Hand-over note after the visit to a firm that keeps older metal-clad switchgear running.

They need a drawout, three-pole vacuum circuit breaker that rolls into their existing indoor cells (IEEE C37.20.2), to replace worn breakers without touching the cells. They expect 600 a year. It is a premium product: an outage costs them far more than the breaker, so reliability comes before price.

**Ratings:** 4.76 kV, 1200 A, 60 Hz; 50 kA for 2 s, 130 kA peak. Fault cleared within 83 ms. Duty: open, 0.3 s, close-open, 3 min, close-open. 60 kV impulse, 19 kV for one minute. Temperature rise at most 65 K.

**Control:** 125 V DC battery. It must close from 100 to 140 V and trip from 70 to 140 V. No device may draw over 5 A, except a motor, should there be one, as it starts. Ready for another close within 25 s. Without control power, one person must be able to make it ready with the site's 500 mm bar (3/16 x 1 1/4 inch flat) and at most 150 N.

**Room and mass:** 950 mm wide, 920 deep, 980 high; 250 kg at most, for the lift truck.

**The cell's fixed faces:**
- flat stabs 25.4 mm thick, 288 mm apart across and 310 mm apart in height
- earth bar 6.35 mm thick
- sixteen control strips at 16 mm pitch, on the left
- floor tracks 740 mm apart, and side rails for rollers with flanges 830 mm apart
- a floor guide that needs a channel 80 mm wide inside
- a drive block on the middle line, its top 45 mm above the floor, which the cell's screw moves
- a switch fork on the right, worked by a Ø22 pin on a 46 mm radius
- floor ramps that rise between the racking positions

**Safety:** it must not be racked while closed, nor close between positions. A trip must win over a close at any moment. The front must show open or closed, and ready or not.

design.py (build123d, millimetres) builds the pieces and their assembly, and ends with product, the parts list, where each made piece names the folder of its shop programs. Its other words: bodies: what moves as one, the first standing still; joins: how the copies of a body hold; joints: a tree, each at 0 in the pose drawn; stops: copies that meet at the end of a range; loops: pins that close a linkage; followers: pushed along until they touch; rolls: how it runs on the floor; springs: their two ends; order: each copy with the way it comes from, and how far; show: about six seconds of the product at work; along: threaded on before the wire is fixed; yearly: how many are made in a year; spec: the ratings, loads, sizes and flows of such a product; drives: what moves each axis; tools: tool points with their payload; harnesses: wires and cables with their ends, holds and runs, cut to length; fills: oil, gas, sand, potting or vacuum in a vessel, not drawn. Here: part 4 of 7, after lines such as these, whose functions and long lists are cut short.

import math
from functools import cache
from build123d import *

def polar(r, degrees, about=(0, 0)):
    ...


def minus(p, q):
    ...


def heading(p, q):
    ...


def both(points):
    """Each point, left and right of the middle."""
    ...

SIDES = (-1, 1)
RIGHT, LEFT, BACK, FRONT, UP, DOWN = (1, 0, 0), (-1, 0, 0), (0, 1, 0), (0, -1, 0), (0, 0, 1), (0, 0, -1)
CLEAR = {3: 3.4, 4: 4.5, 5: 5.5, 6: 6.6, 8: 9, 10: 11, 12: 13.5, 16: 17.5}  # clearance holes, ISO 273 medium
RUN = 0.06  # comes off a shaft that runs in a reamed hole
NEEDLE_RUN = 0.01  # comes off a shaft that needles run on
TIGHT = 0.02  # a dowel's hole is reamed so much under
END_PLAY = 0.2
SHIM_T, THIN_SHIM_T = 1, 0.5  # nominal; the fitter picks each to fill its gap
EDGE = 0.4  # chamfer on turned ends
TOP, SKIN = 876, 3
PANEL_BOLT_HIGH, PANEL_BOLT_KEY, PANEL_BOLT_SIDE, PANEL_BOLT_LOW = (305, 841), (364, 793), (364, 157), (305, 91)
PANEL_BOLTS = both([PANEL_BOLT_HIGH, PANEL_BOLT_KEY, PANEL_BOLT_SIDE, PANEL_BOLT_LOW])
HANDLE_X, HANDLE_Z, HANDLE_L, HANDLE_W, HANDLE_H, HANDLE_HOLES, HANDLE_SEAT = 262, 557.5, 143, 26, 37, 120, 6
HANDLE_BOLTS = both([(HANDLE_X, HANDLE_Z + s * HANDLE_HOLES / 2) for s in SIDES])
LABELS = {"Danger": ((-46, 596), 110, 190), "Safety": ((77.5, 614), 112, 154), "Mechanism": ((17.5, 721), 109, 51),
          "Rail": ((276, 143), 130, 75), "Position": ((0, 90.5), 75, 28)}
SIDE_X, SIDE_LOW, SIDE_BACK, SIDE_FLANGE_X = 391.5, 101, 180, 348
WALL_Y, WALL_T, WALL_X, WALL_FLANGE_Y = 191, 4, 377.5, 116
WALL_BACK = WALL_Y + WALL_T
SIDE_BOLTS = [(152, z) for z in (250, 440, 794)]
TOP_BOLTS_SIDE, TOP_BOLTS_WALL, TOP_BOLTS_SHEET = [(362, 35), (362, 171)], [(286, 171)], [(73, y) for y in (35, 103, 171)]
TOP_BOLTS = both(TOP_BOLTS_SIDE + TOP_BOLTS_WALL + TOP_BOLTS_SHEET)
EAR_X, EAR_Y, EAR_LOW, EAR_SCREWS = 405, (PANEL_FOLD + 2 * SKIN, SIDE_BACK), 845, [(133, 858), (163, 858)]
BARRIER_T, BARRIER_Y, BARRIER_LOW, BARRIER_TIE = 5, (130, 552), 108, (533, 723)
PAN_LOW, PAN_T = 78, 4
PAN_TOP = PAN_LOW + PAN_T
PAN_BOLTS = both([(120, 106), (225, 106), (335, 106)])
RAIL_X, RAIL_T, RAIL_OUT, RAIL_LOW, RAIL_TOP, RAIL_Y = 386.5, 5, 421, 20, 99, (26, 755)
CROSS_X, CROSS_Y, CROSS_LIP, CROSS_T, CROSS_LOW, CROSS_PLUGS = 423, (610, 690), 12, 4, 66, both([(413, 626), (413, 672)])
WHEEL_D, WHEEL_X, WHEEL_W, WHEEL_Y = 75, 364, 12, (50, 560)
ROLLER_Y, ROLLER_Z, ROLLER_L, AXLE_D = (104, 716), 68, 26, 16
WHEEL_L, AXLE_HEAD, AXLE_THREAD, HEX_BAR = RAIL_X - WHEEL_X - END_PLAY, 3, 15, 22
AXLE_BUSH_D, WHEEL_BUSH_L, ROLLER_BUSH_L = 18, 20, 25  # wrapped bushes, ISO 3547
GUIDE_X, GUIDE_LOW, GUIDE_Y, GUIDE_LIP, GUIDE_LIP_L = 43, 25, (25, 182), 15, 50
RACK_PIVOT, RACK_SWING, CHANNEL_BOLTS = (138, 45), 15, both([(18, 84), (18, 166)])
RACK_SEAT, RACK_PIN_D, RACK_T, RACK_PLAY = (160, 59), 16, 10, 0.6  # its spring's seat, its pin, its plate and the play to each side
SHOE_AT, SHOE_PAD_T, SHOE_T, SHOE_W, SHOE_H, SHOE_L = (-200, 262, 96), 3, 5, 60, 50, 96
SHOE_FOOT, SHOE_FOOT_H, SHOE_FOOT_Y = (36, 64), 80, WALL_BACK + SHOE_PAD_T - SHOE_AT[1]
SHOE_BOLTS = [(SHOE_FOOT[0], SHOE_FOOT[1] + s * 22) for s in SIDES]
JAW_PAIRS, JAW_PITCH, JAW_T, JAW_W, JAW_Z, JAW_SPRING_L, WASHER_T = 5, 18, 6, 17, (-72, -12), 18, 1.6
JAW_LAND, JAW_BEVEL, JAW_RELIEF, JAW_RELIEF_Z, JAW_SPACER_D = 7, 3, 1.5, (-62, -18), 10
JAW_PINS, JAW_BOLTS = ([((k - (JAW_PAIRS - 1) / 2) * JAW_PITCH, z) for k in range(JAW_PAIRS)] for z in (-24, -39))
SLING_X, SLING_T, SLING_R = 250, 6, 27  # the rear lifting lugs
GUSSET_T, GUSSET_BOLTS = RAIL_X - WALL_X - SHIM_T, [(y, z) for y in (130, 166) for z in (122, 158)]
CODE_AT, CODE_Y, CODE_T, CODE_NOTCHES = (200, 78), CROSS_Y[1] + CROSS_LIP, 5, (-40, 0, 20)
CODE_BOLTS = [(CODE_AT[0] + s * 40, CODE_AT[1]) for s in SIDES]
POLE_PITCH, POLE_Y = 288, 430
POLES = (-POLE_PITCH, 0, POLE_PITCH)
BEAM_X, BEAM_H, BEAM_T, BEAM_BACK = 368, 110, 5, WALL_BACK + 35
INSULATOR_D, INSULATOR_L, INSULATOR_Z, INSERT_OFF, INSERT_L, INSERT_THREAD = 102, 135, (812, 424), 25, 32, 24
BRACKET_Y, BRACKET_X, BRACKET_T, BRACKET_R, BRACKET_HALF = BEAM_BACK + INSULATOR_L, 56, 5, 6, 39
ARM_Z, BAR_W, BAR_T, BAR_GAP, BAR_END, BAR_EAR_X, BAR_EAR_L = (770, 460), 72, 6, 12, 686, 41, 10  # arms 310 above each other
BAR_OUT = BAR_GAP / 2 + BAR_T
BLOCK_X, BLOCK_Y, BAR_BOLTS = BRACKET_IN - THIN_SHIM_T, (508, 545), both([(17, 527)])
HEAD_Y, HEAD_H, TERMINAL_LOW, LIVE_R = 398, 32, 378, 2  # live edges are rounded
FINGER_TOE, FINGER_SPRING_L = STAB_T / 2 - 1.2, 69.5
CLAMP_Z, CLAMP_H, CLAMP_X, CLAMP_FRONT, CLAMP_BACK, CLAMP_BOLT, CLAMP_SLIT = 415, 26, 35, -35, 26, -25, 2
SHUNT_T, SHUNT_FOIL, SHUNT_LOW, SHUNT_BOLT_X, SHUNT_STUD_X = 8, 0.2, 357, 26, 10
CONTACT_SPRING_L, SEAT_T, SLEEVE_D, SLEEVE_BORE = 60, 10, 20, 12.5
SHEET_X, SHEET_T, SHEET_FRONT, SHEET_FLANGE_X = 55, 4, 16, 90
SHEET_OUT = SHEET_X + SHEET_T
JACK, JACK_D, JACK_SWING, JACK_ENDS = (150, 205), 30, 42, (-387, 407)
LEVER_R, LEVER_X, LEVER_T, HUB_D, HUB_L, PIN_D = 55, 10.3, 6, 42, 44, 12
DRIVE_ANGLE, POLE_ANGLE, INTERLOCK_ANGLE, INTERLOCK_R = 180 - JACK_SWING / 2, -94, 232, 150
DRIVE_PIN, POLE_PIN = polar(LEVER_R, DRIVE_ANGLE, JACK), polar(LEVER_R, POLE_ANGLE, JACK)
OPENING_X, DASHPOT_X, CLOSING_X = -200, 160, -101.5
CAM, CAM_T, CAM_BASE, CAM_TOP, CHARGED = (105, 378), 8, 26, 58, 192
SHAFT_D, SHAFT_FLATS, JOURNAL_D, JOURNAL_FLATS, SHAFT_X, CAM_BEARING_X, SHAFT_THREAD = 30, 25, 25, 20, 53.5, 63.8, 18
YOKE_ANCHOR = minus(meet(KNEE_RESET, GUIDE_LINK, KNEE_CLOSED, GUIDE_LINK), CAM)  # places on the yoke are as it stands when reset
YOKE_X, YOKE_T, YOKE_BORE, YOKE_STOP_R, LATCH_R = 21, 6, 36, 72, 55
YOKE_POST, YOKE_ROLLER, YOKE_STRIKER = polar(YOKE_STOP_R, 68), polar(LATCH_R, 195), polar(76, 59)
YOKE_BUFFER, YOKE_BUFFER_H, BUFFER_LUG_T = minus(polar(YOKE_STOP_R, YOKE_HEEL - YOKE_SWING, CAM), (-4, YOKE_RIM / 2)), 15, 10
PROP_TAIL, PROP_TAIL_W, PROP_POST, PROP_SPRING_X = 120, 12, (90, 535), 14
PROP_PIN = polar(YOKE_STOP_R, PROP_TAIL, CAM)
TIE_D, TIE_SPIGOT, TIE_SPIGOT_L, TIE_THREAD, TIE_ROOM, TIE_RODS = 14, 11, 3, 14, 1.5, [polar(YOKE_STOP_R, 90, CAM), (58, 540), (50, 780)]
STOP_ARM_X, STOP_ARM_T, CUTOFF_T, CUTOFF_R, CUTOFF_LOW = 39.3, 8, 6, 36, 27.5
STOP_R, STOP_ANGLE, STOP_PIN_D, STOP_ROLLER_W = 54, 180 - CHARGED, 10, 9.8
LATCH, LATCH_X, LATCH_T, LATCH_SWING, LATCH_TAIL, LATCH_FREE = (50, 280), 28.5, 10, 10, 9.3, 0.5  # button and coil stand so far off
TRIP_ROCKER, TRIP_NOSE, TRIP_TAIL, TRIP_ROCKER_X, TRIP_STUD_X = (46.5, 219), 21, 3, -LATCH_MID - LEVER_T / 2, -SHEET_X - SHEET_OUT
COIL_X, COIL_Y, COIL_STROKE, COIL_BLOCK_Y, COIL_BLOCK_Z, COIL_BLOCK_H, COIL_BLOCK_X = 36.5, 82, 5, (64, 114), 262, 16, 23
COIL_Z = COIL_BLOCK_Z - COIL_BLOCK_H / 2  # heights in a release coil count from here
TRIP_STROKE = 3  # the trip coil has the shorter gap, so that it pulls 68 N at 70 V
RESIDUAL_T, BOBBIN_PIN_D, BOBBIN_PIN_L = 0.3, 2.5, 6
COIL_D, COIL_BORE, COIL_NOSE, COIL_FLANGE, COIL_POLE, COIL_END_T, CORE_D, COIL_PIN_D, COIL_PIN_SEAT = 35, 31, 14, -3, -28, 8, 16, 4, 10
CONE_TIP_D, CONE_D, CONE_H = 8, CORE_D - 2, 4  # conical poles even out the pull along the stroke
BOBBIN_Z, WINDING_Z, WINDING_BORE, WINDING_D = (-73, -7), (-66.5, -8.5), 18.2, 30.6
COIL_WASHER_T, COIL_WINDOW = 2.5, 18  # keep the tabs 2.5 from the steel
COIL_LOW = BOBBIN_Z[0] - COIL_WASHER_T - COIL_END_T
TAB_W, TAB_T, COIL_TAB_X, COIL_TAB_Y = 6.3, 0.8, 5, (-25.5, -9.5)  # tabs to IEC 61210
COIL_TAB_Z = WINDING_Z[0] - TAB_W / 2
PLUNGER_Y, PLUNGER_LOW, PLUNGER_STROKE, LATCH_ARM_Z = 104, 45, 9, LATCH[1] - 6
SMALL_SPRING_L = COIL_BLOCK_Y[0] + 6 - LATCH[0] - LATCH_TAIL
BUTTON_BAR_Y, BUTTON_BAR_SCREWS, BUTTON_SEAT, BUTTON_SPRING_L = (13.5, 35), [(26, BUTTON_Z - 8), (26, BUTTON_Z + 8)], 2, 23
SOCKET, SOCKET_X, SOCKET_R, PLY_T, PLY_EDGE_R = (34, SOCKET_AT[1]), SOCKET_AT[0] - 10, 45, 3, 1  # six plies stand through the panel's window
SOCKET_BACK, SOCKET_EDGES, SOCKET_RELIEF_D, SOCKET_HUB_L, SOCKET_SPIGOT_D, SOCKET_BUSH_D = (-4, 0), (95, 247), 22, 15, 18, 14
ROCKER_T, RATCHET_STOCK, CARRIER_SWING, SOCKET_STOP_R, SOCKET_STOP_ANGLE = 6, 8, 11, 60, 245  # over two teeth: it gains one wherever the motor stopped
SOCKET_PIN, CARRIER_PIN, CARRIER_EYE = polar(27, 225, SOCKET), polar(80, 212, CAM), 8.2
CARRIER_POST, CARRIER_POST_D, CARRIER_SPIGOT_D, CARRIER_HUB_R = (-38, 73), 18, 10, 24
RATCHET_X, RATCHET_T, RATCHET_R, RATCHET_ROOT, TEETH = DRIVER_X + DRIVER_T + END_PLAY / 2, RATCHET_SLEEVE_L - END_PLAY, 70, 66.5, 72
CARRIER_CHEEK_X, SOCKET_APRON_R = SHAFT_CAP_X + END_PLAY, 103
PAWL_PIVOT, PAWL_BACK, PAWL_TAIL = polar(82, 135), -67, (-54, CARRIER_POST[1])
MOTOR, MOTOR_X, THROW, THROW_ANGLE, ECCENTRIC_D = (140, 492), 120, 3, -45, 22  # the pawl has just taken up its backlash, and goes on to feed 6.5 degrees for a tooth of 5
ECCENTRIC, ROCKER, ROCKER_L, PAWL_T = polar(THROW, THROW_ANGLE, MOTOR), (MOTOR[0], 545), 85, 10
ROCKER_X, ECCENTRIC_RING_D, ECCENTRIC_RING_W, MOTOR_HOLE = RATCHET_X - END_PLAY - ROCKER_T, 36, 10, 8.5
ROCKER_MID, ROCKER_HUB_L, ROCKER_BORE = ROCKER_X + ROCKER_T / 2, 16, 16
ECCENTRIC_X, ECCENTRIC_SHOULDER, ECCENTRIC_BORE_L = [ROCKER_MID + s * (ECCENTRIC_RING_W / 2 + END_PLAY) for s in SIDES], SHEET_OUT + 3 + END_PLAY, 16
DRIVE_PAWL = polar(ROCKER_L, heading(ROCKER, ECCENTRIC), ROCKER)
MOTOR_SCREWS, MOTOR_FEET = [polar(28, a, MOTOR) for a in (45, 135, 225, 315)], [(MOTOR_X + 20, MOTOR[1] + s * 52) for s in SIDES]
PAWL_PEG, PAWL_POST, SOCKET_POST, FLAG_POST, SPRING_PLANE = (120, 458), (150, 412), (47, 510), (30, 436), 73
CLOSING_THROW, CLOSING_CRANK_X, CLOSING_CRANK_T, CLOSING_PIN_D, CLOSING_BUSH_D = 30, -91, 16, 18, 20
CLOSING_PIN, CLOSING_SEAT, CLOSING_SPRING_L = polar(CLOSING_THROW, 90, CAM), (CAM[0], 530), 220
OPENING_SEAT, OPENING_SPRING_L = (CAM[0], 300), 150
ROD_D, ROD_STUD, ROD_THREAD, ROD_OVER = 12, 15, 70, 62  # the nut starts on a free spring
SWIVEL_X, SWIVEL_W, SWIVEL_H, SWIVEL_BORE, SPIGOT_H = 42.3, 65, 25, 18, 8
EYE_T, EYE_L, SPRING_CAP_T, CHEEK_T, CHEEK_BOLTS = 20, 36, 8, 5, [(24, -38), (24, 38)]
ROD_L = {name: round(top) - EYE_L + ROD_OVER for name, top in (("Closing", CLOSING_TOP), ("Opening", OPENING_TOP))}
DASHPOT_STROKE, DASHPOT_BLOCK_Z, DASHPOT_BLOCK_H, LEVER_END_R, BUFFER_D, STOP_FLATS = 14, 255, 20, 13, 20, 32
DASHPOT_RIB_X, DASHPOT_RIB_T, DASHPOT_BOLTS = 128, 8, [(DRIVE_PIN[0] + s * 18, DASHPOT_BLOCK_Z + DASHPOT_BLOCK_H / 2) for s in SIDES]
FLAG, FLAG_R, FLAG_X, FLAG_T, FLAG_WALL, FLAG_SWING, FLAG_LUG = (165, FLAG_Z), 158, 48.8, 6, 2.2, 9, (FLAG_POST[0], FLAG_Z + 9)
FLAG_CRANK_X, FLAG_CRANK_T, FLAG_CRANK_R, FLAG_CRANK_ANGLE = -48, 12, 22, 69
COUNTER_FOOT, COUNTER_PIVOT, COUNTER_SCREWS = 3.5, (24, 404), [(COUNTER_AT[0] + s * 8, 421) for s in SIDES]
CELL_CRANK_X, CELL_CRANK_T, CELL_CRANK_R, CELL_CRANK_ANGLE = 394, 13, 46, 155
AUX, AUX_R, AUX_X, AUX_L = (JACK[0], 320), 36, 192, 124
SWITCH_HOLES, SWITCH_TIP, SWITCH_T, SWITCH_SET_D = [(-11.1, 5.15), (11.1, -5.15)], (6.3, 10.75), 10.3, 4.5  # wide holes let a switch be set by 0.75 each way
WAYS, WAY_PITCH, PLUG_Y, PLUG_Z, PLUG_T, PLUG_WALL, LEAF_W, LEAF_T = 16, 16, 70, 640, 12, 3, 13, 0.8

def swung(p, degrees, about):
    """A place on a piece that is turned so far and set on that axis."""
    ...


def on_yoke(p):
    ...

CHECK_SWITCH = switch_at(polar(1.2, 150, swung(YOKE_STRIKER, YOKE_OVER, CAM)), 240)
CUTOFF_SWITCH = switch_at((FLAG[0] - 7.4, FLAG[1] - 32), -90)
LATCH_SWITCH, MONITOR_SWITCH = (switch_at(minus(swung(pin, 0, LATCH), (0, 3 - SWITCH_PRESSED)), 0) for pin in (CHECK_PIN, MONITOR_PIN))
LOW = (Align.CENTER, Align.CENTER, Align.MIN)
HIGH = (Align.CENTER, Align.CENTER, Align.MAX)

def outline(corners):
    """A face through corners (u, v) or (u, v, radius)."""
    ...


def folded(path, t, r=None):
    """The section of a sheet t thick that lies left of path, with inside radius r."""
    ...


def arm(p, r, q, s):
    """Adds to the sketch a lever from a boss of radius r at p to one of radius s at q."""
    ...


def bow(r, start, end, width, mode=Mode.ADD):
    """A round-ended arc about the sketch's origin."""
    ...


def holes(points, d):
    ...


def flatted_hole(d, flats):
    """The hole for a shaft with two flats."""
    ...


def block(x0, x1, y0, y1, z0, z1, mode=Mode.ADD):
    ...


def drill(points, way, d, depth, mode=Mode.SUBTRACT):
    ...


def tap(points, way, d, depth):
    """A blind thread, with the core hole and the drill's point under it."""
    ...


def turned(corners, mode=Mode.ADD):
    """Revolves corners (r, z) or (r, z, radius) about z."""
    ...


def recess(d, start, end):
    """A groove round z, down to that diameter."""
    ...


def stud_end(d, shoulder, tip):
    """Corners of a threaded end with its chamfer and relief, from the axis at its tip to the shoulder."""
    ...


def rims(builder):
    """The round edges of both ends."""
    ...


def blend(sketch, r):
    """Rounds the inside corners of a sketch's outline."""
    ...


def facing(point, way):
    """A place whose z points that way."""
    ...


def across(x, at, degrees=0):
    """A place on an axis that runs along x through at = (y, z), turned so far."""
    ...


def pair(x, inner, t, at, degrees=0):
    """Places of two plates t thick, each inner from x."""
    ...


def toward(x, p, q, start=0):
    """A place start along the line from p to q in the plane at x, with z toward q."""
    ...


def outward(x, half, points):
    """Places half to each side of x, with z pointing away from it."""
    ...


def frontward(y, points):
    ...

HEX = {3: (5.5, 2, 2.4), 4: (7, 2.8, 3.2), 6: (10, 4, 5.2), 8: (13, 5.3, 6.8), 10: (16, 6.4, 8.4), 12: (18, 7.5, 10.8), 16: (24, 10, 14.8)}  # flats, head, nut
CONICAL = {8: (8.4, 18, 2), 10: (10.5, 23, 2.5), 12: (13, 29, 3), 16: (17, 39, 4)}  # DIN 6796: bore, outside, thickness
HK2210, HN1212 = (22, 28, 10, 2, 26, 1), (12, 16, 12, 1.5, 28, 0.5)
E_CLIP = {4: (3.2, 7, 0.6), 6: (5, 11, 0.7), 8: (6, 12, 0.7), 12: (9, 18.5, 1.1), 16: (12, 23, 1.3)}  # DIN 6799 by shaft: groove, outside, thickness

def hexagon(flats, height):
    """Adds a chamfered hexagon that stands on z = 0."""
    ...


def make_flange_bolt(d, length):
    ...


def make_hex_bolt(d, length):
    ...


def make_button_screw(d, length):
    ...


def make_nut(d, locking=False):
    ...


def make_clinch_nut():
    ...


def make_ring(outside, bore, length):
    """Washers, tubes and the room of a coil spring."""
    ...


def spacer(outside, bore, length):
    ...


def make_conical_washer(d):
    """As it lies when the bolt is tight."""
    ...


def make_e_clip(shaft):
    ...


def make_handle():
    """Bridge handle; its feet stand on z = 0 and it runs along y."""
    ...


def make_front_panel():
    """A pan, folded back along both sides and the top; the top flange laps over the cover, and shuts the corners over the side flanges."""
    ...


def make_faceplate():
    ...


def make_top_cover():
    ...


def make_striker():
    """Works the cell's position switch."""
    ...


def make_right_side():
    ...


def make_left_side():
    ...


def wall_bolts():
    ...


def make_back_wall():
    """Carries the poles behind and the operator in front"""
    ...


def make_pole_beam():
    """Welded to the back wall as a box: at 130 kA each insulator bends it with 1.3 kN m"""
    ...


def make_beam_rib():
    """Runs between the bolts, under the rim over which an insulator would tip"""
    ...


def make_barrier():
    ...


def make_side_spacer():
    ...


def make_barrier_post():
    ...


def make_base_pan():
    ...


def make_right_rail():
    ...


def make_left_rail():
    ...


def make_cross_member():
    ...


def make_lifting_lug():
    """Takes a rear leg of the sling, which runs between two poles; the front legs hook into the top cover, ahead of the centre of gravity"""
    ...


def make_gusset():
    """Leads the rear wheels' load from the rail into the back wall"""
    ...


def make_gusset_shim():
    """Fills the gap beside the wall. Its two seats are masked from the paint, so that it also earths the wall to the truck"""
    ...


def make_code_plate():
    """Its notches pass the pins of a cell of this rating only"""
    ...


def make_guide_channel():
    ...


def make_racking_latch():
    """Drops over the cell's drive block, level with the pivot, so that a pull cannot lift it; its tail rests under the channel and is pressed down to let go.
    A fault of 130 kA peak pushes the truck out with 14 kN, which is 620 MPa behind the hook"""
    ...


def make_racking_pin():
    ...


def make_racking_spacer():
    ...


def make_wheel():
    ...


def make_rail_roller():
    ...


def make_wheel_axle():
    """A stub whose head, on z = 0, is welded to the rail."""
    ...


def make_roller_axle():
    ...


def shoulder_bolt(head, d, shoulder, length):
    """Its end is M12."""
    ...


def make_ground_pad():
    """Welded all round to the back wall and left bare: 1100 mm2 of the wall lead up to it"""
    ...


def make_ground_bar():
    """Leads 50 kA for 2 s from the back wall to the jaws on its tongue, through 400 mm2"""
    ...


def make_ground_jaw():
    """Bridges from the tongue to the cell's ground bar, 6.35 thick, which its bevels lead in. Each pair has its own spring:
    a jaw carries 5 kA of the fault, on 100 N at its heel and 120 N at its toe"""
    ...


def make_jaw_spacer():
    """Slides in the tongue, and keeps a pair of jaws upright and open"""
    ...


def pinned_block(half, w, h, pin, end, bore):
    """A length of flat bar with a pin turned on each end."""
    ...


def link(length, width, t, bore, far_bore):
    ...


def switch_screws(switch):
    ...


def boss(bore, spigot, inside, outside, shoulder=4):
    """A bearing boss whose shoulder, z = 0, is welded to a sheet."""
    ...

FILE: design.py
def make_socket_hub():
    """Welded to the socket plate, whose face is z = 0"""
    return boss(SOCKET_BUSH_D, SOCKET_SPIGOT_D, PLY_T, SOCKET_HUB_L - PLY_T, 1.5)


def make_socket_link():
    """A stroke of 37 degrees on the lever swings the pawl carrier by 11"""
    return link(math.dist(SOCKET_PIN, CARRIER_PIN), 15, LEVER_T, 8, CARRIER_EYE)


def carrier_plate(driven):
    pin, hub = minus(CARRIER_PIN, CAM), CARRIER_HUB_R
    lower = [(1 - hub, -9, 8), (-88, -43, 9), (-17, -74, 16), (hub, -8, hub)] if driven else [(-13, -hub, 22), (hub, -hub, 22)]
    with BuildPart() as plate:
        with BuildSketch():
            add(outline([(hub, 10, hub), (-36, 89, 11), (-73, 60, 10), *lower]))
            holes([(0, 0)], JOURNAL_D + 0.03)
            holes([PAWL_PIVOT, *[pin] * driven], 8)
            holes([CARRIER_POST], CARRIER_SPIGOT_D + 0.2)
            if driven:
                bow(SOCKET_STOP_R, SOCKET_STOP_ANGLE - CARRIER_SWING, SOCKET_STOP_ANGLE, 10.2, Mode.SUBTRACT)
        extrude(amount=ROCKER_T)
    return plate.part


def make_carrier_plate():
    """Swings on the camshaft with the holding pawl, as far as its slot lets it"""
    return carrier_plate(True)


def make_carrier_cheek():
    """The pawl carrier's outer bearing"""
    return carrier_plate(False)


def make_carrier_post():
    """Ties plate and cheek together over the ratchet, and seats the pawl's spring"""
    gap = CARRIER_CHEEK_X - SOCKET_X - ROCKER_T
    with BuildPart() as post:
        Cylinder(CARRIER_POST_D / 2, gap)
        Cylinder(CARRIER_SPIGOT_D / 2, gap + ROCKER_T)  # plug welded
        chamfer(rims(post), EDGE)
        drill([(*minus(PAWL_TAIL, CARRIER_POST), 0)], RIGHT, 6.4, SMALL_SPRING_L)
    return post.part


def pawl(beak, t, bores):
    with BuildPart() as lever:
        with BuildSketch() as plan:
            Circle(9.5)
            add(outline(beak))
            blend(plan, 2)
            for at, d in bores:
                holes([at], d)
        extrude(amount=t)
    return lever.part


def make_holding_pawl():
    """Holds the ratchet, and drives it when the socket is pumped; its spring bears on its tail."""
    u, v = PAWL_TAIL
    beak = [(*polar(RATCHET_ROOT + 0.2, 155), 0.5), (*polar(RATCHET_R + 2.5, 148.5), 3), (-53, 52), (u, 58), (u, v + 5, 1), (u - 6, v + 5, 2), (PAWL_BACK, 58), (PAWL_BACK, 33, 2)]
    return pawl([(*minus(p, PAWL_PIVOT), *p[2:]) for p in beak], PAWL_T, [((0, 0), 8)])


def make_drive_pawl():
    beak = [(RATCHET_R + 15.5, 87, 3), (RATCHET_R + 7.5, 94, 2), (RATCHET_ROOT - 0.1, 95, 0.5), (RATCHET_R + 3, 88.5, 3)]
    return pawl([*[(*minus(polar(r, a, CAM), DRIVE_PAWL), tip) for r, a, tip in beak], (0, -8), (0, 8)], PAWL_T, [((0, 0), 8), (minus(PAWL_PEG, DRIVE_PAWL), 5)])


def make_pawl_rocker():
    """The eccentric's ring rolls in its slot; each swing feeds one tooth."""
    waist = (ROCKER[1] - MOTOR[1], 0)
    with BuildPart() as rocker:
        with BuildSketch():
            arm(waist, ECCENTRIC_RING_D / 2 + 9, (0, 0), 14)
            arm(waist, ECCENTRIC_RING_D / 2 + 9, (ROCKER_L, 0), 9)
            holes([(0, 0)], ROCKER_BORE)
            holes([(ROCKER_L, 0)], 6)
            with Locations(waist):
                SlotCenterToCenter(2 * THROW + 1, ECCENTRIC_RING_D, mode=Mode.SUBTRACT)
        extrude(amount=ROCKER_T)
    return rocker.part


def make_rocker_hub():
    """Pressed into the pawl rocker, whose face is z = 0; its long bore keeps the rocker square."""
    with BuildPart() as hub:
        Cylinder(10, ROCKER_HUB_L, align=HIGH)
        Cylinder(ROCKER_BORE / 2 + TIGHT, ROCKER_T, align=LOW)
        Hole(PIN_D / 2)
        chamfer(rims(hub), EDGE)
    return hub.part


def rocker_stud(x, hub=0, t=ROCKER_T, end=3):
    """For a rocker at that x, which is z here, beside the right sheet; its spigot is welded in."""
    groove, _, clip_t = E_CLIP[PIN_D]
    r, shoulder, clip = (PIN_D - RUN) / 2, x - hub - END_PLAY, x + t + END_PLAY
    with BuildPart() as stud:
        turned([(0, SHEET_X), (4.95, SHEET_X), (4.95, SHEET_OUT), (9, SHEET_OUT), (9, shoulder), (r, shoulder), (r, clip), (groove / 2, clip),
                (groove / 2, clip + clip_t + 0.05), (r, clip + clip_t + 0.05), (r, clip + end), (0, clip + end)])
        chamfer(rims(stud), EDGE)
    return stud.part


def make_rocker_stud():
    return rocker_stud(ROCKER_X, ROCKER_HUB_L)


def make_trip_stud():
    return rocker_stud(TRIP_ROCKER_X - TRIP_STUD_X)


def make_socket_stud():
    """It ends short of the inner driver"""
    return rocker_stud(SOCKET_X, SOCKET_HUB_L - PLY_T, PLY_T, 2.5)


def make_socket_stop():
    """Holds the pawl carrier, and the socket with it, against the spring, and against a hand on the lever; z is the product's x."""
    shoulder, end = SOCKET_X - 2 * END_PLAY, SOCKET_X + ROCKER_T
    with BuildPart() as stud:
        turned([(0, SHEET_X), (4.95, SHEET_X), (4.95, SHEET_OUT), (12.5, SHEET_OUT), (12.5, shoulder), (5, shoulder), (5, end), (0, end)])
        chamfer(rims(stud), EDGE)
    return stud.part


def make_eccentric():
    """z is the product's x; the throw points along +x."""
    (lobe, cheek), hub, r = ECCENTRIC_X, MOTOR_X - 6, (PIN_D - RUN) / 2
    with BuildPart() as shaft:
        turned([(0, SHEET_X), (r, SHEET_X), (r, ECCENTRIC_SHOULDER), (7.5, ECCENTRIC_SHOULDER), (7.5, cheek), (15, cheek), (15, hub), (0, hub)])
        drill([(THROW, 0, lobe)], UP, ECCENTRIC_D - NEEDLE_RUN, cheek - lobe, Mode.ADD)
        chamfer(rims(shaft), EDGE)
        drill([(0, 0, hub)], DOWN, 12, ECCENTRIC_BORE_L)
        drill([(0, 0, hub - 6)], (*polar(-1, -THROW_ANGLE), 0), 6, 15)
    return shaft.part


def make_eccentric_ring():
    return spacer(ECCENTRIC_RING_D - RUN, HK2210[1], ECCENTRIC_RING_W)


def make_eccentric_spacer():
    """Keeps the ring on the lobe."""
    return spacer(26, 15.2, ECCENTRIC_X[0] - ECCENTRIC_SHOULDER)


def make_motor_bracket():
    with BuildPart() as bracket:
        extrude(folded([(MOTOR_X + 34, WALL_Y), (MOTOR_X - 5, WALL_Y), (MOTOR_X - 5, MOTOR[0] - 36)], 5), 64, both=True)
        drill([(MOTOR_X, MOTOR[0], 0)], LEFT, 30, 5)
        drill([(MOTOR_X, y, z - MOTOR[1]) for y, z in MOTOR_SCREWS], LEFT, MOTOR_HOLE, 5)  # the motor floats until the eccentric's bush has centred it; its bolts are drawn up last
        drill([(x, WALL_Y, z - MOTOR[1]) for x, z in MOTOR_FEET], FRONT, CLEAR[8], 5)
    return bracket.part


def make_closing_crank():
    with BuildPart() as crank:
        with BuildSketch():
            arm((0, 0), 22, (0, CLOSING_THROW), 15)
            flatted_hole(JOURNAL_D, JOURNAL_FLATS)
            holes([(0, CLOSING_THROW)], 12)
        extrude(amount=CLOSING_CRANK_T)
        drill([(0, 0, CLOSING_CRANK_T / 2)], FRONT, 6, 22)
    return crank.part


def make_closing_pin():
    return shoulder_bolt(5, CLOSING_PIN_D - RUN, EYE_T + 1, EYE_T + CLOSING_CRANK_T)


def rod_eye(bore, r):
    with BuildPart() as eye:
        with BuildSketch() as plan:
            Circle(r)
            Rectangle(EYE_L, 20, align=(Align.MIN, Align.CENTER))
            blend(plan, 10)
            holes([(0, 0)], bore)
        extrude(amount=EYE_T / 2, both=True)
        tap([(EYE_L, 0, 0)], LEFT, 10, ROD_STUD + 1)
    return eye.part


def make_closing_eye():
    return rod_eye(CLOSING_BUSH_D, 16)


def make_opening_eye():
    return rod_eye(PIN_D, 12)


def spring_rod(end):
    """Its shoulder, z = 0, is drawn tight on the eye by an M10 stud; the upper end is M12."""
    r = ROD_D / 2
    with BuildPart() as rod:
        turned([*stud_end(10, 0, -ROD_STUD), (r, 0), (r, end - 1.2), (r - 1.2, end), (0, end)])
    return rod.part


def make_closing_rod():
    return spring_rod(ROD_L["Closing"])


def make_opening_rod():
    return spring_rod(ROD_L["Opening"])


@cache
def make_swivel_seat():
    return pinned_block(SWIVEL_X, SWIVEL_W, SWIVEL_H, PIN_D, SWIVEL_X + CHEEK_T, SWIVEL_BORE)


def spring_spigot(name):
    wire, outer = SPRINGS[name][:2]
    return outer - 2 * wire - 1


def rod_guide(name):
    """Pressed into the swivel seat; the rod slides in it, and its collar centres the spring."""
    with BuildPart() as guide:
        Cylinder(spring_spigot(name) / 2, SPIGOT_H, align=LOW)
        Cylinder(SWIVEL_BORE / 2 + TIGHT, SWIVEL_H - 1, align=HIGH)
        Hole(ROD_D / 2 + 0.1)
        chamfer(rims(guide), EDGE)
    return guide.part


def make_closing_guide():
    return rod_guide("Closing spring")


def make_opening_guide():
    return rod_guide("Opening spring")


@cache
def make_closing_cap():
    return spring_cap("Closing spring")


@cache
def make_opening_cap():
    return spring_cap("Opening spring")


def spring_cap(name):
    with BuildPart() as cap:
        Cylinder(SPRINGS[name][1] / 2, SPRING_CAP_T, align=LOW)
        Cylinder(spring_spigot(name) / 2, SPIGOT_H, align=HIGH)
        Hole(ROD_D / 2 + 0.1)
        chamfer(rims(cap), EDGE)
    return cap.part


@cache
def make_spring_cheek():
    """Carries a swivel seat; x = 0 is the face toward the seat."""
    with BuildPart() as cheek:
        extrude(folded([(38, WALL_Y), (0, WALL_Y), (0, CAM[0] - 18)], CHEEK_T, 1.5 * CHEEK_T), 50, both=True)
        half = [(WALL_Y, 50), (WALL_Y - 16, 50), (CAM[0] - 18, 14, 6)]
        extrude(Plane.YZ * outline(half + [(p[0], -p[1], *p[2:]) for p in half[::-1]]), 38, both=True, mode=Mode.INTERSECT)
        drill([(0, CAM[0], 0)], RIGHT, PIN_D, CHEEK_T)
        drill([(u, WALL_Y, v) for u, v in CHEEK_BOLTS], FRONT, CLEAR[8], CHEEK_T)
    return cheek.part


def make_dashpot_rib():
    """Spreads the dashpot's 4.6 kN over the wall, from the pan's flange to the lower pole beam; x and y are the product's y and z."""
    low, high, front = 125, 385, DRIVE_PIN[0] - 30
    with BuildPart() as rib:
        with BuildSketch():
            add(outline([(WALL_Y, low), (WALL_Y, high), (WALL_Y - 10, high, 3), (130, 290, 30), (front, 280, 6), (front, 250, 6), (112, 232, 20), (124, 186, 30), (WALL_Y - 10, low, 3)]))
            holes([JACK], JACK_D + 4)
            holes(DASHPOT_BOLTS, CLEAR[10])
        extrude(amount=DASHPOT_RIB_T)
    return rib.part


def make_dashpot_block():
    foot = DASHPOT_RIB_X + DASHPOT_RIB_T - DASHPOT_X
    with BuildPart() as holder:
        block(foot, 16, -28, 28, 0, DASHPOT_BLOCK_H)
        drill([(0, 0, 0)], UP, 20, DASHPOT_BLOCK_H)
        tap([(foot, y - DRIVE_PIN[0], DASHPOT_BLOCK_H / 2) for y, _ in DASHPOT_BOLTS], RIGHT, 10, 16)
    return holder.part


def make_open_stop():
    """Locks the dashpot; the jackshaft's levers land on it."""
    high = DASHPOT_BLOCK_Z - DRIVE_PIN[1] - LEVER_END_R
    with BuildPart() as stop:
        hexagon(STOP_FLATS, high)
        Hole(10)
    return stop.part


def flag(side, limbs, slots=()):
    """A drum behind the window on a long arm of I section; z = 0 is the arm's middle plane."""
    half, wall, edges = FLAG_T / 2, FLAG_WALL, (175.5, 176 + 2 * FLAG_SWING)

    def plan(inset):
        with BuildSketch(mode=Mode.PRIVATE) as sketch:
            for p, r, q, s in [((0, 0), 9, (5.5 - FLAG_R, 0), 5), *limbs]:
                arm(p, r - inset, q, s - inset)
            blend(sketch, 2 + inset)
            holes([(0, 0)], 8.2 + 3 * inset)
            for p, q in slots:
                with Locations(((p[0] + q[0]) / 2, (p[1] + q[1]) / 2)):
                    SlotCenterToCenter(math.dist(p, q), 5.2 + 2 * inset, rotation=heading(p, q), mode=Mode.SUBTRACT)
        return sketch.sketch

    body, pocket = plan(0), plan(wall)
    with BuildPart() as drum:
        extrude(body, half, both=True)
        for z in (wall / 2, -wall / 2 - half):
            extrude(Plane.XY.offset(z) * pocket, half, mode=Mode.SUBTRACT)
        with BuildSketch() as rim:
            Circle(FLAG_R)
            holes([(0, 0)], 2 * FLAG_R - 5)
            add(outline([(0, 0), *[polar(2 * FLAG_R, a) for a in edges]]), mode=Mode.INTERSECT)
        extrude(amount=side * half)
        extrude(rim.sketch, side * (5 - FLAG_X - half), taper=0.6)
    return drum.part


def make_contact_flag():
    """Its fork follows the jackshaft; its finger lifts the counter's lever."""
    way = heading(FLAG, polar(FLAG_CRANK_R, FLAG_CRANK_ANGLE, JACK))
    finger = minus((COUNTER_PIVOT[0] + 28, COUNTER_PIVOT[1] - 7.05), FLAG)
    return flag(-1, [((0, 0), 9, polar(96.5, way), 6), ((finger[0], 0), 5, finger, 3)], [(polar(94, way), polar(104, way))])


def make_charge_flag():
    """Its finger rides on the cutoff cam; its leg works the motor's switch."""
    finger = minus(polar(CUTOFF_R + 4.05, -90, CAM), FLAG)
    lug = minus(FLAG_LUG, FLAG)
    with BuildPart() as drum:
        add(flag(1, [((0, 0), 4, (0, -36), 4), ((finger[0], 0), 4, finger, 4)]))
        with BuildSketch():
            arm((lug[0], 0), 5, lug, 3.2)  # for the spring's hook
            holes([lug], 2.4)
        extrude(amount=FLAG_WALL / 2, both=True)
    return drum.part


def make_flag_crank():
    with BuildPart() as crank:
        with BuildSketch():
            arm((0, 0), 23, (FLAG_CRANK_R, 0), 6)
            holes([(0, 0)], JACK_D + 0.2)
            holes([(FLAG_CRANK_R, 0)], 5)
        extrude(amount=FLAG_CRANK_T)
        drill([(0, 0, FLAG_CRANK_T / 2)], LEFT, 6, 25)
    return crank.part


# ---------------------------------------------------------------- close and trip coils, 125 V DC, 4 A
def pole_face(tip):
    """Corners of the cone on the plunger and in the core, from the rim to the axis."""
    return [(CORE_D / 2, tip - CONE_H), (CONE_D / 2, tip - CONE_H), (CONE_TIP_D / 2, tip), (0, tip)]


@cache
def make_coil_core():
    """The fixed pole; its nose, M14 x 1, screws into the coil block."""
    spigot, top = COIL_BORE / 2 + 2 * TIGHT, BOBBIN_Z[1]
    with BuildPart() as core:
        turned([*stud_end(COIL_NOSE, 0, COIL_BLOCK_H), (COIL_D / 2, 0), (COIL_D / 2, COIL_FLANGE), (spigot, COIL_FLANGE), (spigot, top + EDGE), (spigot - EDGE, top),
                (CORE_D / 2, top), *pole_face(COIL_POLE)])
        Hole(COIL_PIN_D / 2 + 0.1)
        drill(both([(12, 0, top)]), UP, 3, 3)  # for a pin spanner
    return core.part


@cache
def make_coil_can():
    """Leads the flux back round the winding."""
    with BuildPart() as can:
        with Locations((0, 0, COIL_LOW)):
            add(spacer(COIL_D, COIL_BORE, COIL_FLANGE - COIL_LOW))
        drill([(0, 0, COIL_TAB_Z)], FRONT, COIL_WINDOW, COIL_D)  # for the tabs
        drill([(0, 0, COIL_TAB_Z)], BACK, BOBBIN_PIN_D, COIL_D)
    return can.part


def make_coil_end():
    return spacer(COIL_BORE + 4 * TIGHT, CORE_D + 0.5, COIL_END_T)


def make_coil_washer():
    """Keeps the tabs off the steel end."""
    return make_ring(COIL_BORE - 0.2, CORE_D + 0.5, COIL_WASHER_T)


@cache
def make_coil_bobbin():
    """The plunger slides in its bore; two slits in its thick flange hold the tabs, and a pin through the can keeps them in the middle of their window."""
    (low, top), bore, rim = BOBBIN_Z, CORE_D / 2 + 0.1, COIL_BORE / 2 - 0.1
    with BuildPart() as bobbin:
        turned([(bore, low), (rim, low), (rim, top), (bore, top)])
        recess(WINDING_BORE, *WINDING_Z)
        for s in SIDES:
            block(s * COIL_TAB_X - TAB_T / 2, s * COIL_TAB_X + TAB_T / 2, *COIL_TAB_Y, low, WINDING_Z[0], Mode.SUBTRACT)
        drill([(0, COIL_D / 2, COIL_TAB_Z)], FRONT, BOBBIN_PIN_D, BOBBIN_PIN_L + 0.5)
    return bobbin.part


def make_coil_winding():
    """The room that its turns take."""
    return make_ring(WINDING_D, WINDING_BORE, WINDING_Z[1] - WINDING_Z[0])


@cache
def make_coil_tab():
    (tip, root), half = COIL_TAB_Y, TAB_W / 2
    with BuildPart() as tab:
        with BuildSketch():
            add(outline([(root, -half), (root, half), (tip, half, 1), (tip, -half, 1)]))
            holes([(tip + 4, 0)], 1.7)  # for the receptacle's detent
        extrude(amount=TAB_T)
    return tab.part


def make_residual_shim():
    """Not magnetic. It keeps the plunger off the core, so that remanence holds with 1 to 2 N against a return of 17."""
    return make_ring(CONE_TIP_D - 0.4, COIL_PIN_D + 0.2, RESIDUAL_T)


@cache
def make_coil_plunger():
    face, end = COIL_POLE - COIL_STROKE - RESIDUAL_T, COIL_LOW - COIL_STROKE
    with BuildPart() as plunger:
        turned([(0, end), (CORE_D / 2 - EDGE, end), (CORE_D / 2, end + EDGE), *pole_face(face)])
        drill([(0, 0, face)], DOWN, COIL_PIN_D, COIL_PIN_SEAT + 2)
    return plunger.part


def coil_pin(stroke):
    """Not magnetic. It is pressed into the plunger and lifts the latch; its clip rests on the core's nose."""
    groove, _, t = E_CLIP[COIL_PIN_D]
    r, low, tip = (COIL_PIN_D + TIGHT) / 2, COIL_POLE - stroke - RESIDUAL_T - COIL_PIN_SEAT, LATCH_ARM_Z - COIL_Z - LATCH_FREE
    with BuildPart() as pin:
        turned([(0, low), (r - EDGE, low), (r, low + EDGE), (r, tip - 2 * EDGE), (r - 2 * EDGE, tip), (0, tip)])
        recess(groove, COIL_BLOCK_H - 0.05, COIL_BLOCK_H + t)
    return pin.part


def make_coil_pin():
    return coil_pin(COIL_STROKE)


def make_trip_coil_pin():
    return coil_pin(TRIP_STROKE)


# ---------------------------------------------------------------- springs
HOOKED = {  # plane x, then each end: the body, the centre of what it hooks on, and how far beyond this the wire lies
    "Reset spring": (0, ("trip yoke", on_yoke(YOKE_POST), 6.4), ("frame", TIE_RODS[1], 6.4)),
    "Socket spring": (SPRING_PLANE, ("pawl carrier", swung(PAWL_PIVOT, 0, CAM), 3.2), ("frame", SOCKET_POST, 2.2)),
    "Pawl spring": (SPRING_PLANE, ("drive pawl", PAWL_PEG, 1.9), ("frame", PAWL_POST, 1.9)),
    "Prop spring": (PROP_SPRING_X, ("closed prop", PROP_PIN, 1.75), ("frame", PROP_POST, 1.75)),
    "Flag spring": (FLAG_X + FLAG_T / 2, ("frame", FLAG_POST, 1.75), ("charge flag", FLAG_LUG, -0.65))}
HOOKED_L = {name: math.dist(a[1], b[1]) + a[2] + b[2] for name, (_, a, b) in HOOKED.items()}
SPRINGS = {  # wire, outside, active coils, free length, fitted length
    "Closing spring": (9, 65, 13, 262, CLOSING_SPRING_L),  # 1.2 to 3 kN, 126 J
    "Opening spring": (6, 44, 13, 180, OPENING_SPRING_L),  # 0.55 to 1.25 kN
    "Contact spring": (9, 46, 3, 68, CONTACT_SPRING_L),  # 3.5 kN at touch, 4.8 kN closed
    "Finger spring": (2.5, 14, 12, 57.5, FINGER_SPRING_L),  # 280 N on the stab, which gives 48 N at each toe and 92 N at each heel
    "Button spring": (1, 18, 4, 31, BUTTON_SPRING_L),
    "Blocker spring": (1.2, 18, 4, 31, BUTTON_SPRING_L),
    "Trip spring": (0.8, 7, 5, 16, SMALL_SPRING_L),  # returns either latch, with 7 N at its switch
    "Racking spring": (1.8, 17, 4, 26, PAN_LOW - RACK_SEAT[1]),  # 11 to 19 N at the latch's tail
    "Jaw spring": (2, 12, 5, 24, JAW_SPRING_L),  # 220 N with the cell's bar between the jaws
    "Latch spring": (0.7, 6, 6, 14, SMALL_SPRING_L),
    "Reset spring": (1.8, 17, 40, 104, HOOKED_L["Reset spring"]),  # 1.3 N m on the reset yoke; the props leave 13 N at its switch
    "Socket spring": (1.4, 11, 30, 64, HOOKED_L["Socket spring"]),
    "Pawl spring": (0.8, 7, 44, 49, HOOKED_L["Pawl spring"]),
    "Prop spring": (0.5, 5.5, 64, 43, HOOKED_L["Prop spring"]),  # 0.3 N m, which seats the props in 20 ms
    "Flag spring": (0.5, 5.5, 72.25, 47, HOOKED_L["Flag spring"])}  # 10 N at the cutoff switch


def coil_spring(name):
    wire, outer, _, _, fitted = SPRINGS[name]
    return make_ring(outer, outer - 2 * wire, fitted)


@cache
def hooked_spring(name):
    """The coils' room, and a hook at each end."""
    wire, outer, coils, _, fitted = SPRINGS[name]
    r = (outer - wire) / 2
    with BuildPart() as hook:
        with BuildLine(Plane.XZ):
            Line((r, 2 * r), (r, r))
            ThreePointArc((r, r), (0, 0), polar(r, 120, (0, r)))
        with BuildSketch(Plane.XY.offset(2 * r)), Locations((r, 0)):
            Circle(0.48 * wire)
        sweep()
    with BuildPart() as spring:
        with Locations((0, 0, 2 * r)):
            add(make_ring(outer, outer - 2 * wire, fitted - 4 * r))
        with Locations(Location(), Pos(0, 0, fitted) * Rot(0, 0, 360 * coils) * Rot(180, 0, 0)):
            add(hook.part)
        Box(2 * outer, 2 * outer, fitted, align=(Align.CENTER, Align.CENTER, Align.MIN), mode=Mode.INTERSECT)
    return spring.part


def make_closing_spring():
    return coil_spring("Closing spring")


def make_opening_spring():
    return coil_spring("Opening spring")


def make_contact_spring():
    return coil_spring("Contact spring")


def make_finger_spring():
    return hooked_spring("Finger spring")


def make_button_spring():
    return coil_spring("Button spring")


def make_latch_spring():
    return coil_spring("Latch spring")


def make_blocker_spring():
    return coil_spring("Blocker spring")


def make_trip_spring():
    return coil_spring("Trip spring")


def make_racking_spring():
    return coil_spring("Racking spring")


def make_jaw_spring():
    return coil_spring("Jaw spring")


def make_reset_spring():
    return hooked_spring("Reset spring")


def make_socket_spring():
    return hooked_spring("Socket spring")


def make_pawl_spring():
    return hooked_spring("Pawl spring")


def make_prop_spring():
    return hooked_spring("Prop spring")


def make_flag_spring():
    return hooked_spring("Flag spring")


HANDS = ((-1, "Left"), (1, "Right"))
CLUSTERS = [(x, z) for x in POLES for z in ARM_Z]
SIDE_IN = SIDE_X - SKIN
LUG_X = PLUG_T - SIDE_IN + HEX[4][2]
DASHPOT_Z = DRIVE_PIN[1] + BUFFER_D / 2 + 22.55 - DASHPOT_STROKE
AUX_PINS = polar(AUX_R, DRIVE_ANGLE, JACK), polar(AUX_R, DRIVE_ANGLE, AUX)
ANCHOR, CELL_PIN = on_yoke(YOKE_ANCHOR), polar(CELL_CRANK_R, CELL_CRANK_ANGLE, JACK)
LINK_PINS = [*[(x, POLE_PIN) for x in POLES], (OPENING_X, DRIVE_PIN), (DASHPOT_X, DRIVE_PIN), (0, DRIVE_PIN)]
CLOSING, OPENING = (CLOSING_X, CLOSING_PIN, CLOSING_SEAT), (OPENING_X, DRIVE_PIN, OPENING_SEAT)
CLINCHED = [  # the sheet, and the place and way of each nut that is pressed into it
    *[("Base pan-1", (x, SKIN + PAN_T, z), BACK) for x, z in both([PANEL_BOLT_LOW])],
    *[("Top cover-1", (x, 2 * SKIN, z), BACK) for x, z in both([PANEL_BOLT_HIGH])],
    *[("Back wall-1", (*p, TOP - SKIN - WALL_T), DOWN) for p in both(TOP_BOLTS_WALL)],
    *[(f"{hand} side-1", (s * x, 2 * SKIN, z), BACK) for s, hand in HANDS for x, z in (PANEL_BOLT_KEY, PANEL_BOLT_SIDE)],
    *[(f"{hand} side-1", (s * x, y, TOP - 2 * SKIN), DOWN) for s, hand in HANDS for x, y in TOP_BOLTS_SIDE],
    *[(f"{hand} sheet-1", (s * x, y, TOP - SKIN - SHEET_T), DOWN) for s, hand in HANDS for x, y in TOP_BOLTS_SHEET]]
SPRING_POSTS = [(SHEET_X + 24, PAWL_POST, LEFT), (SHEET_X + 24, SOCKET_POST, LEFT), (SHEET_X - 9, FLAG_POST, RIGHT)]
SWITCHES = [(-SHEET_X, *CHECK_SWITCH), (SHEET_X - SWITCH_T, *CUTOFF_SWITCH), (-SHEET_OUT - SWITCH_T, *LATCH_SWITCH), (SHEET_OUT, *MONITOR_SWITCH)]
SWITCH_NUTS = [(-SHEET_OUT, LEFT), (SHEET_OUT, RIGHT), (-SHEET_X, RIGHT), (SHEET_X, LEFT)]
STOP_AT = polar(STOP_R, STOP_ANGLE, CAM)
CARRIER_MID, SOCKET_LINK_X = (SOCKET_X + ROCKER_T + CARRIER_CHEEK_X) / 2, SOCKET_X - END_PLAY - LEVER_T


def hooked(name):
    x, a, b = HOOKED[name]
    return toward(x, a[1], b[1], -a[2]) * Rot(0, 0, 90)


def washered(d):
    return Pos(0, 0, CONICAL[d][2])

def on_panel(name):
    return frontward(0, [LABELS[name][0]])[0]


def cluster_points(z, at):
    return [(BAR_END + at[0], z + s * at[1]) for s in SIDES]


if __name__ == "__main__":
    shoe = Pos(*SHOE_AT)
    shoe_nuts = [shoe * facing((x, SHOE_FOOT_Y + SHOE_T, z), BACK) for x, z in SHOE_BOLTS]
    jaw_springs = [shoe * facing((-SHOE_T / 2 - JAW_T, *p), LEFT) for p in JAW_BOLTS]
    stop_pin = across(STOP_ARM_X, STOP_AT, STOP_ANGLE)
    cell_crank = across(CELL_CRANK_X, JACK, CELL_CRANK_ANGLE)
    flag_crank = across(FLAG_CRANK_X, JACK, FLAG_CRANK_ANGLE)
    insulators = [facing((x, BEAM_BACK, z), BACK) for x in POLES for z in INSULATOR_Z]
    wheels = [(y, WHEEL_D / 2) for y in WHEEL_Y]
    rollers = [(y, ROLLER_Z) for y in ROLLER_Y]
    stem_bolts = [Pos(x, POLE_Y, ARM_Z[0] + BAR_OUT + HEAD_H + BRACKET_T) for x in POLES]
    yoke_buffer = Pos(-YOKE_X - YOKE_T / 2, *minus(YOKE_BUFFER, (0, YOKE_BUFFER_H)))
    roller_stud = facing((-YOKE_X, *on_yoke(YOKE_ROLLER)), RIGHT)
    switch_nuts = [facing((x, *p), way) for (x, way), at in zip(SWITCH_NUTS, SWITCHES) for p in switch_screws(at[1:])]
    releases = [Pos(s * COIL_X, COIL_Y, COIL_Z) for s in SIDES]
    bar_bolts = [facing((x + u, y, z + s * BAR_OUT), (0, 0, s)) for x in POLES for z, s in zip(ARM_Z, SIDES) for u, y in BAR_BOLTS]
    shunt_bolts = [facing((x + s * SHUNT_BOLT_X, POLE_Y + CLAMP_BACK + SHUNT_T, CLAMP_Z), BACK) for x in POLES for s in SIDES]
    shunt_bolts += [facing((x + s * SHUNT_STUD_X, BLOCK_Y[0] - SHUNT_T, CLAMP_Z), FRONT) for x in POLES for s in SIDES]
    over = Rot(180, 0, 0)
    assembly = Compound(children=[
        Location() * make_base_pan(),  # Base pan-1
        Location() * make_left_rail(),  # Left rail-1
        Location() * make_right_rail(),  # Right rail-1
        Location() * make_cross_member(),  # Cross member-1
        *[p * make_lifting_lug() for p in pair(0, SLING_X, SLING_T, (sum(CROSS_Y) / 2, RAIL_TOP + CROSS_T + SLING_R))],  # Lifting lug
        *[p * make_gusset() for p in pair(0, WALL_X + SHIM_T, GUSSET_T, (0, 0))],  # Gusset
        *[p * make_gusset_shim() for p in pair(0, WALL_X, SHIM_T, (0, 0))],  # Gusset shim
        *[p * over * make_flange_bolt(8, 12) for p in outward(0, WALL_X - WALL_T, GUSSET_BOLTS)],  # Gusset bolt
        frontward(CODE_Y + CODE_T, [CODE_AT])[0] * make_code_plate(),  # Code plate-1
        *[p * over * make_flange_bolt(6, 20) for p in frontward(CODE_Y + CODE_T, CODE_BOLTS)],  # Code bolt
        *[p * make_nut(6, True) for p in frontward(CODE_Y - CROSS_T, CODE_BOLTS)],  # Code nut
        Location() * make_guide_channel(),  # Guide channel-1
        *[Pos(*p, PAN_TOP) * make_flange_bolt(8, 20) for p in CHANNEL_BOLTS],  # Channel bolt
        *[facing((*p, PAN_LOW - SKIN), DOWN) * make_nut(8, True) for p in CHANNEL_BOLTS],  # Channel nut
        across(-RACK_T / 2, RACK_PIVOT) * make_racking_latch(),  # Racking latch-1
        across(0, RACK_PIVOT) * make_racking_pin(),  # Racking pin-1
        Pos(0, *RACK_SEAT) * make_racking_spring(),  # Racking spring-1
        *[p * make_racking_spacer() for p in outward(0, RACK_T / 2 + RACK_PLAY, [RACK_PIVOT])],  # Racking spacer
        *[p * make_e_clip(RACK_PIN_D) for p in outward(0, GUIDE_X + END_PLAY, [RACK_PIVOT])],  # Racking clip
        *[p * make_wheel() for p in outward(0, WHEEL_X, wheels)],  # Wheel
        *[p * make_ring(AXLE_BUSH_D, AXLE_D, WHEEL_BUSH_L) for p in outward(0, WHEEL_X + (WHEEL_L - WHEEL_BUSH_L) / 2, wheels)],  # Wheel bush
        *[p * make_wheel_axle() for p in outward(0, RAIL_X + RAIL_T, wheels)],  # Wheel axle
        *[p * over * make_flange_bolt(10, 12) for p in outward(0, WHEEL_X - END_PLAY, wheels)],  # Wheel bolt
        *[p * make_rail_roller() for p in outward(0, RAIL_X + RAIL_T + END_PLAY, rollers)],  # Rail roller
        *[p * make_ring(AXLE_BUSH_D, AXLE_D, ROLLER_BUSH_L) for p in outward(0, RAIL_X + RAIL_T + END_PLAY + (ROLLER_L - ROLLER_BUSH_L) / 2, rollers)],  # Roller bush
        *[p * make_roller_axle() for p in outward(0, RAIL_X + RAIL_T + ROLLER_L + 2 * END_PLAY, rollers)],  # Roller axle
        *[p * over * make_nut(12, True) for p in outward(0, RAIL_X, rollers)],  # Roller nut
        shoe * facing((0, SHOE_FOOT_Y, 0), FRONT) * make_ground_pad(),  # Ground pad-1
        shoe * make_ground_bar(),  # Ground bar-1
        *[shoe * Pos(0, y) * Rot(0, 0, a) * make_ground_jaw() for a in (180, 0) for y, _ in JAW_PINS],  # Ground jaw
        *[shoe * across(-10, p) * make_ring(6, 3.6, 20) for p in JAW_PINS],  # Jaw pin
        *[shoe * across(-SHOE_T / 2 - JAW_RELIEF, p) * make_jaw_spacer() for p in JAW_BOLTS],  # Jaw spacer
        *[shoe * across(SHOE_T / 2 + JAW_T, p) * make_hex_bolt(6, 50) for p in JAW_BOLTS],  # Jaw bolt
        *[p * Pos(0, 0, z) * make_ring(12, 6.4, WASHER_T) for z in (0, WASHER_T + JAW_SPRING_L) for p in jaw_springs],  # Jaw washer
        *[p * Pos(0, 0, WASHER_T) * make_jaw_spring() for p in jaw_springs],  # Jaw spring
        *[p * Pos(0, 0, 2 * WASHER_T + JAW_SPRING_L) * make_nut(6, True) for p in jaw_springs],  # Jaw nut
        *[p * make_conical_washer(10) for p in shoe_nuts],  # Ground washer
        *[p * washered(10) * make_nut(10) for p in shoe_nuts],  # Ground nut
        *[shoe * p * make_hex_bolt(10, 30) for p in frontward(WALL_Y - SHOE_AT[1], SHOE_BOLTS)],  # Ground bolt
        Location() * make_back_wall(),  # Back wall-1
        *[Pos(0, 0, z) * make_pole_beam() for z in INSULATOR_Z],  # Pole beam
        *[Pos(0, 0, z) * make_beam_rib() for z in INSULATOR_Z],  # Beam rib
        *[p * make_flange_bolt(8, 20) for p in frontward(WALL_Y - PAN_T, PAN_BOLTS)],  # Pan bolt
        *[p * over * make_nut(8, True) for p in frontward(WALL_BACK, wall_bolts())],  # Wall nut
        Location() * make_left_side(),  # Left side-1
        Location() * make_right_side(),  # Right side-1
        *[p * make_barrier() for p in pair(0, WALL_X, BARRIER_T, (0, 0))],  # Barrier
        *[p * make_side_spacer() for p in outward(0, WALL_X + BARRIER_T, SIDE_BOLTS)],  # Side spacer
        *[p * make_hex_bolt(8, 30) for p in outward(0, SIDE_X, SIDE_BOLTS)],  # Side bolt
        *[p * over * make_nut(8, True) for p in outward(0, WALL_X - WALL_T, SIDE_BOLTS)],  # Side nut
        *[p * over * make_barrier_post() for p in outward(0, WALL_X, [BARRIER_TIE])],  # Barrier post
        *[p * make_button_screw(8, 16) for p in outward(0, WALL_X + BARRIER_T, [BARRIER_TIE])],  # Barrier screw
        *[p * over * make_button_screw(8, 20) for p in outward(0, POLE_PITCH + BRACKET_X, [BARRIER_TIE])],  # Barrier post screw
        Location() * make_top_cover(),  # Top cover-1
        *[Pos(*p, TOP) * make_flange_bolt(6, 16) for p in TOP_BOLTS],  # Top bolt
        across(EAR_X - SKIN - 5, EAR_SCREWS[0]) * make_striker(),  # Striker-1
        *[facing((EAR_X - SKIN - 5, *p), LEFT) * make_hex_bolt(6, 16) for p in EAR_SCREWS],  # Striker bolt
        *[facing((EAR_X, *p), RIGHT) * make_nut(6, True) for p in EAR_SCREWS],  # Striker nut
        Location() * make_front_panel(),  # Front panel-1
        *[p * make_flange_bolt(6, 16) for p in frontward(0, PANEL_BOLTS)],  # Panel bolt
        *[facing(p, way) * make_clinch_nut() for _, p, way in CLINCHED],  # Clinch nut
        *[p * make_handle() for p in frontward(0, both([(HANDLE_X, HANDLE_Z)]))],  # Handle
        *[p * make_hex_bolt(6, 20) for p in frontward(-HANDLE_SEAT, HANDLE_BOLTS)],  # Handle bolt
        *[p * over * make_nut(6, True) for p in frontward(SKIN, HANDLE_BOLTS)],  # Handle nut
        facing((0, 0, 0), FRONT) * make_faceplate(),  # Faceplate-1
